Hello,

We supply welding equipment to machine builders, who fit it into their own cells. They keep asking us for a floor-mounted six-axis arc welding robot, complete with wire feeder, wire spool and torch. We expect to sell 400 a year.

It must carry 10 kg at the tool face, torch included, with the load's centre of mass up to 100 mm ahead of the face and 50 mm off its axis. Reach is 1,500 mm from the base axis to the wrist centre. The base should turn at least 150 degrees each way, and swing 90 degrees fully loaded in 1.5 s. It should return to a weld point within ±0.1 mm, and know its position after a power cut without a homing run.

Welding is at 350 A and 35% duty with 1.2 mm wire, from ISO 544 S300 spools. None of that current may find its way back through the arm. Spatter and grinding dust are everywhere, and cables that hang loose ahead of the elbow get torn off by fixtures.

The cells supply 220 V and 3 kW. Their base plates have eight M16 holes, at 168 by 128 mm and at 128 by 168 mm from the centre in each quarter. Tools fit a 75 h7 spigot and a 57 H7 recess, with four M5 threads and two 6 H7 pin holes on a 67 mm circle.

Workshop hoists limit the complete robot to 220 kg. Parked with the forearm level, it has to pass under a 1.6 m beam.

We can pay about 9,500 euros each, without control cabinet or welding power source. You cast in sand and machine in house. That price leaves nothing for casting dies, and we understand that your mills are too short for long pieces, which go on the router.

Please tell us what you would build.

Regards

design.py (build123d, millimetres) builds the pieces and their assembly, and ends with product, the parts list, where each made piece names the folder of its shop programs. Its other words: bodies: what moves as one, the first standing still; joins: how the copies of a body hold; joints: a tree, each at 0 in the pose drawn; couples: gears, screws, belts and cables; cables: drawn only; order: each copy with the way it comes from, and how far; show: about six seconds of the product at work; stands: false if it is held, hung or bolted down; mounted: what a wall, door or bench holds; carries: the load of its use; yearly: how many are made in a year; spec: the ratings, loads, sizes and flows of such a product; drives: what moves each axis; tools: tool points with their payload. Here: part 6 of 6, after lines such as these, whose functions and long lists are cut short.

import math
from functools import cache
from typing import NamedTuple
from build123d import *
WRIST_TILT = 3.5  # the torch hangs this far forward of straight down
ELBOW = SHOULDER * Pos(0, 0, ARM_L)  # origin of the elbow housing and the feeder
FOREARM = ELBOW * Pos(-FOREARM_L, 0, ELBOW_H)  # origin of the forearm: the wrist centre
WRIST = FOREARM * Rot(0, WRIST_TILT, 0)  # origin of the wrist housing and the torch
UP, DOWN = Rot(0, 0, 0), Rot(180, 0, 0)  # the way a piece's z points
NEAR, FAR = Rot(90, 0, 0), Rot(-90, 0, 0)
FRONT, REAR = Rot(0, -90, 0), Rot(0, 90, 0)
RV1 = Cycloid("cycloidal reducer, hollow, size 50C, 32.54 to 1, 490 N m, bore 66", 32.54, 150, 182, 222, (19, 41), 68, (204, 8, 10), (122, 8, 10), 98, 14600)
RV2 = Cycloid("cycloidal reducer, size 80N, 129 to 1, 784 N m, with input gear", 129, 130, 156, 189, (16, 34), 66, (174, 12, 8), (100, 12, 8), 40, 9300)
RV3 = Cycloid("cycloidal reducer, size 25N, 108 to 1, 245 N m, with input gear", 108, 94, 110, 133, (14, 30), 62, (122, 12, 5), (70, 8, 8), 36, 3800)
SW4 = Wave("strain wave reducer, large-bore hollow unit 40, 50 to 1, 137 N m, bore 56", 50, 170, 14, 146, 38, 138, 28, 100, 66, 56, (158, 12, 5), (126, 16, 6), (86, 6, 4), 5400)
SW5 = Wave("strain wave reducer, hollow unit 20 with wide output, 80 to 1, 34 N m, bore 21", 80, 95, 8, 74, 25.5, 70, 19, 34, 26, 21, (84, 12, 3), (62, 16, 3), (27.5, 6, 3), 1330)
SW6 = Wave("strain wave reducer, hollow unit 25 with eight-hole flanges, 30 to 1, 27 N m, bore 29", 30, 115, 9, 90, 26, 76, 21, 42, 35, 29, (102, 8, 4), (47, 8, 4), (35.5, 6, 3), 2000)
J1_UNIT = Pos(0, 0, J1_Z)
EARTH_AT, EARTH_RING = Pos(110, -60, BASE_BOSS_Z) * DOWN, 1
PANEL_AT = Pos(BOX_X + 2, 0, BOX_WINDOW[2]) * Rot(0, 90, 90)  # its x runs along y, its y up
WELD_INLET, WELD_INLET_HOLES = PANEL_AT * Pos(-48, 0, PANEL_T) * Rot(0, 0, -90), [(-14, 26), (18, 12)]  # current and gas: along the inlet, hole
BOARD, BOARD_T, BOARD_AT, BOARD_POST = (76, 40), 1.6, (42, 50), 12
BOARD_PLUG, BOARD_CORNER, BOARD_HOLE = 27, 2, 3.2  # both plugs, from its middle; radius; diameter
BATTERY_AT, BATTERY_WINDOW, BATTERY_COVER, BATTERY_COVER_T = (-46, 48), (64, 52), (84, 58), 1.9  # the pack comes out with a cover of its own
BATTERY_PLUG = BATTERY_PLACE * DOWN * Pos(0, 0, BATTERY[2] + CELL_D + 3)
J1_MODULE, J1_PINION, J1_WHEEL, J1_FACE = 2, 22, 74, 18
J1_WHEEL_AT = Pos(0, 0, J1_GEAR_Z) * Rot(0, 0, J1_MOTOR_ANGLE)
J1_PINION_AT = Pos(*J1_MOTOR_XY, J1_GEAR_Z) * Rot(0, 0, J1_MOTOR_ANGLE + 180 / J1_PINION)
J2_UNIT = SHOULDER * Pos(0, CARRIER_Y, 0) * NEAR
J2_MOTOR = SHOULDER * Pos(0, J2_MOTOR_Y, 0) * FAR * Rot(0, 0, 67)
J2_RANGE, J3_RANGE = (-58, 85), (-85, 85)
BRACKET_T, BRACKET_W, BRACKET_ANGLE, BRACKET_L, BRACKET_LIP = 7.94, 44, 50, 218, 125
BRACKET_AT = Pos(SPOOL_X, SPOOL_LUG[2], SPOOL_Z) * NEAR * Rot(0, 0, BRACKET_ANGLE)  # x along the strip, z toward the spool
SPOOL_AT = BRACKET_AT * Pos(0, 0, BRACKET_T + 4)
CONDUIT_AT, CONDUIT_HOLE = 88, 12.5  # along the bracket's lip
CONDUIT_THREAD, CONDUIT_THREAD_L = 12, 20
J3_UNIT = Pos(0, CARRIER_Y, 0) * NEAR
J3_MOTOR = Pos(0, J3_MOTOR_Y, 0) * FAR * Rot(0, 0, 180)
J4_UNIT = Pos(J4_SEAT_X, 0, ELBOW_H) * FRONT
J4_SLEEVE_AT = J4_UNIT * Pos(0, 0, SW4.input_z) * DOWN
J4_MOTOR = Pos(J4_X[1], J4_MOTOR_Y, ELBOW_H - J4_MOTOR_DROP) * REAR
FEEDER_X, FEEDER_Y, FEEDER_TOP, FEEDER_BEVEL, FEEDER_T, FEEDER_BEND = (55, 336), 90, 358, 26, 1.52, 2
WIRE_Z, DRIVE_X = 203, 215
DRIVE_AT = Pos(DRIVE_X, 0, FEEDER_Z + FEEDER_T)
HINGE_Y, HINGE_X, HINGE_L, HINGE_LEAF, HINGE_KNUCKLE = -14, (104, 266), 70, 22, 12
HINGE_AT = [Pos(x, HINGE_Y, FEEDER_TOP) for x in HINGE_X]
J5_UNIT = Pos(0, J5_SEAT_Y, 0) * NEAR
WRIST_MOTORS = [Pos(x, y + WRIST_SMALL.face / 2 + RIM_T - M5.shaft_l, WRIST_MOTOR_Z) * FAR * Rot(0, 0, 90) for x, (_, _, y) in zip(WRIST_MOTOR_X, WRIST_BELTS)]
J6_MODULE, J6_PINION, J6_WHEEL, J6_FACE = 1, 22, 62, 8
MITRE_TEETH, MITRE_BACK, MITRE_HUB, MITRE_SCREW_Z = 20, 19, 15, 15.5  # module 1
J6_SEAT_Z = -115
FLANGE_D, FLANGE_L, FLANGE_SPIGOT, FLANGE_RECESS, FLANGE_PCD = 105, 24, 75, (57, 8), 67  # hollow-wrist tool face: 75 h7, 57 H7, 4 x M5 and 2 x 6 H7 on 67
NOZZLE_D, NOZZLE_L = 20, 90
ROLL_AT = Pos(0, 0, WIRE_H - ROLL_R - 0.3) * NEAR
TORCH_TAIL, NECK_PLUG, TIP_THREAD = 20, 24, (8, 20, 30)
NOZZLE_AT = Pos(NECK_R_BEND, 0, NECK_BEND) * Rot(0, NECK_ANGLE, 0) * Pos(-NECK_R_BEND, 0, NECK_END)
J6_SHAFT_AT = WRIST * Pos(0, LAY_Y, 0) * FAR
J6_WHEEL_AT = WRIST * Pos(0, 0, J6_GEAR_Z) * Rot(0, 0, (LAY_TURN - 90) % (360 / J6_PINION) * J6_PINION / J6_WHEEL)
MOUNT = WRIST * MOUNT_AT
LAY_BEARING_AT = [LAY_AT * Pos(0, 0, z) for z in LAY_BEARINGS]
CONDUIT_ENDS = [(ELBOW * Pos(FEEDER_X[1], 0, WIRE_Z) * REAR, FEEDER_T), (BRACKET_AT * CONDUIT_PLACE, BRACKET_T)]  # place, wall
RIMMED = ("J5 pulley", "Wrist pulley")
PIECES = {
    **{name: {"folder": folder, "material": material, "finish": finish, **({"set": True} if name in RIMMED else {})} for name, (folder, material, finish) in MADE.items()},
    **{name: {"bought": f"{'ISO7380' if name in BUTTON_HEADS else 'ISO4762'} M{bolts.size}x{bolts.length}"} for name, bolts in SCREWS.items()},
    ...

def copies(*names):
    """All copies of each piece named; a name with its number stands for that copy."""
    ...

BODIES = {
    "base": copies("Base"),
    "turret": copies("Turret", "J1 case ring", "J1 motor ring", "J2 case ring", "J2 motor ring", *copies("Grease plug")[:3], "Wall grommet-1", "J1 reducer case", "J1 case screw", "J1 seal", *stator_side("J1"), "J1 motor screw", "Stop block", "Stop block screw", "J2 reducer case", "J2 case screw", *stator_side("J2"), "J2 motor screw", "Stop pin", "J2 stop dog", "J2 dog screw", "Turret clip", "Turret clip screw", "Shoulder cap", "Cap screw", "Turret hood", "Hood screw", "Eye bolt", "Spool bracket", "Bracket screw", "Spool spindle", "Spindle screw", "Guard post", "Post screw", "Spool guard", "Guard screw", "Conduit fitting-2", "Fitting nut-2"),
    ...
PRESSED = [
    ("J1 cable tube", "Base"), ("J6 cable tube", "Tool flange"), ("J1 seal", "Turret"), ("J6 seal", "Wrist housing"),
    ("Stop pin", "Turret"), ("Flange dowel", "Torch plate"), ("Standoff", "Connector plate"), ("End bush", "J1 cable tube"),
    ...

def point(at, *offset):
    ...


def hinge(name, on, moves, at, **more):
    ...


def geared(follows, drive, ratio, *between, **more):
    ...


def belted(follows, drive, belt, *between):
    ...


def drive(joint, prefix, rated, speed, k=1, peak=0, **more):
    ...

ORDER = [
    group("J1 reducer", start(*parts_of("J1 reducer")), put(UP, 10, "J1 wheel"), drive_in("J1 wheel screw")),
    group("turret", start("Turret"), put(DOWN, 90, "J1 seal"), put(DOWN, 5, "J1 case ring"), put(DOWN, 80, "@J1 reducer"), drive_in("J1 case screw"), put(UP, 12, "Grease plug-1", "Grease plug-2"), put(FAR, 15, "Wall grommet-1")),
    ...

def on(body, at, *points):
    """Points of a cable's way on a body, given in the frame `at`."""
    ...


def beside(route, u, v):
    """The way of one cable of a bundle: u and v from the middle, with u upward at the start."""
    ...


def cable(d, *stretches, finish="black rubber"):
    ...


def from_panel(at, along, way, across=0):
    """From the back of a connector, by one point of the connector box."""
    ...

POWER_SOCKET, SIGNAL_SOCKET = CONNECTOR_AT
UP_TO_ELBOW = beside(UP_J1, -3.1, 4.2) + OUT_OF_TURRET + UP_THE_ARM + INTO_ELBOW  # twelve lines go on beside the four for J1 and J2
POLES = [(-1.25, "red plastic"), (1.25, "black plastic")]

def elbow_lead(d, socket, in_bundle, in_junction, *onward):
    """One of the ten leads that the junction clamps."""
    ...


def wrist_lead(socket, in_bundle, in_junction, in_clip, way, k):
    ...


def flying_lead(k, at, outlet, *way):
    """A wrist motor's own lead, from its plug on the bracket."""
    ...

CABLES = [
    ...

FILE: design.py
    wrist_lead(from_panel(SIGNAL_SOCKET, 16, (198, 14, 83)), (-2.2, 2.4), (2, -3), (1, -1), [(379, 72, -23), (364, 73, -12)], 0),
    wrist_lead(from_panel(POWER_SOCKET, 9, (201, -4, 79)), (2.3, 4.6), (3, 1.4), (-1, 1), [(383, 72, -15), (373, 74, -6)], 1),
    wrist_lead(from_panel(POWER_SOCKET, 9, (207, 1, 79), 9), (6.6, 5.8), (7.5, 2), (1, 1), [(395, 65, -18), (382, 73, -5)], 2),
    wrist_lead(from_panel(SIGNAL_SOCKET, 5, (208, 17, 82)), (-6.2, 0.5), (-2.3, -1.5), (-1, -1), [(398, 72, -11)], 3),
    flying_lead(0, WRIST_MOTORS[0], 1, (352, 61, 36), (334, 19, 47)),
    flying_lead(1, WRIST_MOTORS[0], 0, (359, 65, 39), (338, 43, 52)),
    flying_lead(2, WRIST_MOTORS[1], 0, (381, 72, 29), (385, 50, 55)),
    flying_lead(3, WRIST_MOTORS[1], 1, (393, 60, 35), (389, 32, 49)),
    elbow_lead(5, from_panel(POWER_SOCKET, 42, (200, -26, 57), 6), (-9.6, -2.8), (-6, -4.5), on("elbow", ELBOW, (-122, -25, 98), (-86, -32, 98), (-42, -6, 98), (60, -6, 98), (92, -6, 116), (104, 14, 150), (135, 52, 170), (184, 62, 180))),  # feed motor
    elbow_lead(4, from_panel(POWER_SOCKET, 42, (202, -16, 61), -6), (-5, -3.5), (-2.7, -7.5), on("elbow", ELBOW, (-117, -22, 102), (-90, -29, 103), (-42, -11, 101), (60, -14, 98), (88, -14, 116), (96, -22, 150), (108, -46, 170), (126, -58, 172))),  # gas valve
    cable(14, from_panel(WELD_INLET, WELD_INLET_HOLES[0][0], (193, -36, 99)), beside(UP_TO_ELBOW, 3.9, -4.5), on("elbow", ELBOW, (-119, 50, 117), (-84, 18, 116), (-35, 10, 110), (60, 8, 104), (105, 6, 120), (128, 3, 160), (134, 0, 192))),  # welding current, 50 mm2
    cable(6, from_panel(WELD_INLET, WELD_INLET_HOLES[1][0], (195, -20, 86)), beside(UP_TO_ELBOW, -5.2, -8.5), on("elbow", ELBOW, (-119, 56, 107), (-80, 28, 101), (-35, 22, 99), (70, 18, 96), (120, 16, 112), (136, 4, 136), (135, -20, 147), (135, -42, 147))),  # gas
    cable(6, on("elbow", ELBOW, (145, -58, 147), (166, -50, 156), (170, -34, 182), (155, -12, 201))),
    *[cable(1.6, on("base", BATTERY_PLUG, (0, -y, -2), (0, -y, 6)), on("base", PANEL_AT, *[(x, BATTERY_AT[1] + y, z) for x, z in ((-62, -66), (-40, -92), (0, -88), (16, -50))], (BOARD_AT[0] - BOARD_PLUG, BOARD_AT[1] + y, -16)), finish=finish) for y, finish in POLES],  # battery pack to its board, in a loop that lets the pack out of its window
    *[cable(1.6, on("base", PANEL_AT, (BOARD_AT[0] + BOARD_PLUG, 50 + y, -16), (76 + y, 40, -30), (79 + y, 20, -28), (77 + y, 10, -14)), finish=finish) for y, finish in POLES],  # board to the signal socket
    cable(4.5, from_panel(POWER_SOCKET, 52, (200, -60, 84)), on("base", EARTH_AT, (45, 0, 4), (22, 0, 2.8)), finish="#9acd32 plastic"),  # earth, 4 mm2
    cable(20, on("elbow", ELBOW, (128, 0, WIRE_Z), (55, 0, 212), (-10, 4, 219)), on("forearm", FOREARM, (570, 0, -6), (470, -4, -2), (420, 1, -2), (330, 10, -2), (230, 16, 38), (120, 10, 66), (34, 2, 44)), on("wrist", WRIST, (0, 0, -25), (0, 0, -80)), on("flange", MOUNT, (0, 0, -20), (0, 0, TORCH_TAIL + 2)), finish="#5fb82a plastic"),  # coaxial torch lead (liner, gas way, 42 mm2 braid), drawn in from the feeder by its 16 tail
    cable(9, on("elbow", CONDUIT_ENDS[0][0], (0, 0, 10), (0, 0, 60)), on("elbow", UP, (390, 33, 1210), (616, 255, 1177)), on("turret", UP, (777, 352, 1119), (893, 376, 967), (807, 254, 758), (665, 85, 739)), on("turret", CONDUIT_ENDS[1][0], (0, 0, 50), (0, 0, 10))),  # wire conduit, 1,925 long: enough for every pose of J2 and J3 with bends of 100 radius
    cable(1.2, on("turret", BRACKET_AT, (56, 71, 60), (140, 26, 78), (BRACKET_L - CONDUIT_THREAD_L + 1, 0, CONDUIT_AT)), finish="copper"),  # welding wire
    cable(1.2, on("elbow", ELBOW, (FEEDER_X[1] - CONDUIT_THREAD_L + 1, 0, WIRE_Z), (300, 0, WIRE_Z), (DRIVE_X + 68, 0, WIRE_Z)), finish="copper"),
    cable(20, on("base", POWER_SOCKET, (0, 0, 50), (-3, 0, 120), (-18, 0, 307))),  # to the cabinet
    cable(14, on("base", SIGNAL_SOCKET, (0, 0, 50), (-10, 0, 120), (-50, 0, 347))),
    cable(16, on("base", WELD_INLET, (0, -14, 22), (18, -14, 100), (66, -14, 263))),  # to the welder
]

product = {
    "name": "Six-axis arc welding robot, 10 kg, 1500 mm",
    "yearly": 400,
    "pieces": PIECES,
    "bodies": BODIES,
    "joins": [[copy, *copies(host), "press"] for name, host in PRESSED for copy in copies(name)] + [
        *[[copy, "Lower arm-1", "glue"] for copy in copies("Stop buffer")], ["Post buffer-1", "Stop sleeve-1", "glue"],
        ["Pulley bearing inner ring-1", "J6 shaft-1", "glue"],  # anaerobic retaining compound, wicked in once the wrist screws are tight
        ["Feeder back-1", "Feeder tray-1", "weld"],
        *[[pulley, rim, "stake"] for name in RIMMED for pulley, rim in zip(copies(name), copies(f"{name} rim"))],
        *[[copy, f"{host}-1", "snap"] for name, host in (("Door pull", "Feeder door"), ("Core plug", "Lower arm"), ("Key hole plug", "Forearm"), ("Tube bush", "Belt cover"), ("Motor coupling", "Socket bracket"), ("Encoder coupling", "Socket bracket")) for copy in copies(name)],
        ["Torch collar-1", "Torch body-1", "clamp"],
        *[[f"{kind} plug-1", f"{kind} socket-1", "snap"] for kind in ("Power", "Harness")],  # two levers latch each hood
    ],
    "joints": [
        hinge("J1", "base", "turret", J1_UNIT, range=[-165, 165]),
        hinge("J2", "turret", "lower arm", J2_UNIT, range=list(J2_RANGE)),
        hinge("J3", "lower arm", "elbow", ELBOW * J3_UNIT, range=list(J3_RANGE)),
        hinge("J4", "elbow", "forearm", ELBOW * J4_UNIT, range=[-175, 175]),
        hinge("J5", "forearm", "wrist", FOREARM * NEAR, range=[-210 + WRIST_TILT, 30 + WRIST_TILT]),
        hinge("J6", "wrist", "flange", WRIST * Pos(0, 0, J6_SEAT_Z), range=[-220, 220]),
        hinge("J1 input", "turret", "J1 input", J1_WHEEL_AT),
        hinge("J1 rotor", "turret", "J1 rotor", J1_PINION_AT),
        hinge("J2 rotor", "turret", "J2 rotor", J2_MOTOR * DOWN),
        hinge("J3 rotor", "elbow", "J3 rotor", ELBOW * J3_MOTOR * DOWN),
        hinge("J4 input", "elbow", "J4 input", ELBOW * J4_SLEEVE_AT * DOWN),
        hinge("J4 rotor", "elbow", "J4 rotor", ELBOW * J4_MOTOR * DOWN),
        hinge("J5 input", "forearm", "J5 input", FOREARM * J5_UNIT),
        hinge("J5 rotor", "forearm", "J5 rotor", FOREARM * WRIST_MOTORS[0] * DOWN),
        hinge("J6 input", "wrist", "J6 input", J6_WHEEL_AT),
        hinge("J6 lay shaft", "wrist", "J6 lay shaft", LAY_BEARING_AT[0] * DOWN),
        hinge("J6 cross shaft", "wrist", "J6 cross shaft", J6_SHAFT_AT * Pos(0, 0, MITRE_BACK)),
        hinge("J6 rotor", "forearm", "J6 rotor", FOREARM * WRIST_MOTORS[1]),
        hinge("spool", "turret", "spool", SPOOL_AT, holds_by=copies("Spool spindle", "Spool hub")),
        hinge("wire feed", "elbow", "feed roll", ELBOW * DRIVE_AT * ROLL_AT),
        hinge("feeder door", "elbow", "feeder door", ELBOW * HINGE_AT[0] * Pos(0, 0, HINGE_KNUCKLE / 2) * FRONT, range=[0, 180], holds_by=copies("Door catch", "Feeder door")),  # by a magnet, with about 15 N through the paint
    ],
    "couples": [
        geared("J1 input", "J1", -RV1.ratio, "J1 reducer input", "J1 reducer carrier", unit=True),
        geared("J1 rotor", "J1 input", -J1_WHEEL / J1_PINION, "J1 pinion", "J1 wheel"),
        geared("J2 rotor", "J2", RV2.ratio, "J2 reducer input gear", "J2 reducer carrier", unit=True),
        geared("J3 rotor", "J3", -RV3.ratio, "J3 reducer input gear", "J3 reducer carrier", unit=True),
        geared("J4 input", "J4", -SW4.ratio, "J4 reducer input", "J4 reducer output", unit=True),
        belted("J4 rotor", "J4 input", "J4 belt", "J4 small pulley", "J4 large pulley"),
        geared("J5 input", "J5", -SW5.ratio, "J5 reducer input", "J5 reducer output", unit=True),
        belted("J5 rotor", "J5 input", "J5 belt", "Wrist pulley-1", "J5 pulley"),
        geared("J6 input", "J6", -SW6.ratio, "J6 reducer input", "J6 reducer output", unit=True),
        geared("J6 lay shaft", "J6 input", -J6_WHEEL / J6_PINION, "Lay shaft", "J6 wheel"),
        geared("J6 cross shaft", "J6 lay shaft", 1, "Mitre gear-1", "Mitre gear-2"),
        belted("J6 rotor", "J6 cross shaft", "J6 belt", "Wrist pulley-2", "Wrist pulley-3"),  # a turn of J5 also adds to this belt's travel, which the controller takes off
    ],
    # Each rating is the lower of the reducer's own and the motor's torque times ratio and efficiency.
    "drives": [
        drive("J1", "J1", 490, 160),
        drive("J2", "J2", 784, 139),
        drive("J3", "J3", 245, 220),
        drive("J4", "J4", 85, 300),
        drive("J5", "Wrist", 34, 280, peak=74),
        drive("J6", "Wrist", 21, 425, 2, peak=50, **{"with": "J5"}),
        {"joint": "wire feed", "by": copies("Feed drive", "Feed roll"), "rated": 1.5, "peak": 3, "speed": 860, "brake": False},
    ],
    "tools": [{"on": "Tool flange-1", "at": point(MOUNT), "payload_kg": 10}],
    "carries": [{"on": ["Tool flange-1"], "newtons": 100}],
    "cables": CABLES,
    "order": ORDER,
    "show": [
        {"move": {"J1": -35, "J2": 22, "J3": -12, "J4": 25, "J5": -20, "J6": 70}, "seconds": 1.3},
        {"move": {"J1": 10, "J2": 28, "J3": -20, "J4": -20, "J5": -12, "J6": -50, "wire feed": 1440, "spool": 320}, "seconds": 2.2, "steady": True},
        {"move": {"J1": 45, "J2": -12, "J3": 10, "J4": -60, "J5": -70, "J6": -170}, "seconds": 1.3},
        {"move": {"J1": 0, "J2": 0, "J3": 0, "J4": 0, "J5": 0, "J6": 0}, "seconds": 1.3},
    ],
    "stands": False,
    "mounted": ["Base-1"],
    "spec": {
        "grams": 201000,
        "volts": 220,
        "watts": 3000,
        "mates": [["Tool flange-1", f"PCD {FLANGE_PCD}"]],
        "flows": [{"of": "argon", "bar": 0.5, "in": point(MOUNT, 0, 0, TORCH_TAIL + 3), "out": point(MOUNT * NOZZLE_AT, 5.5, 0, NOZZLE_L - 3), "bore": 1.5}],
    },
}
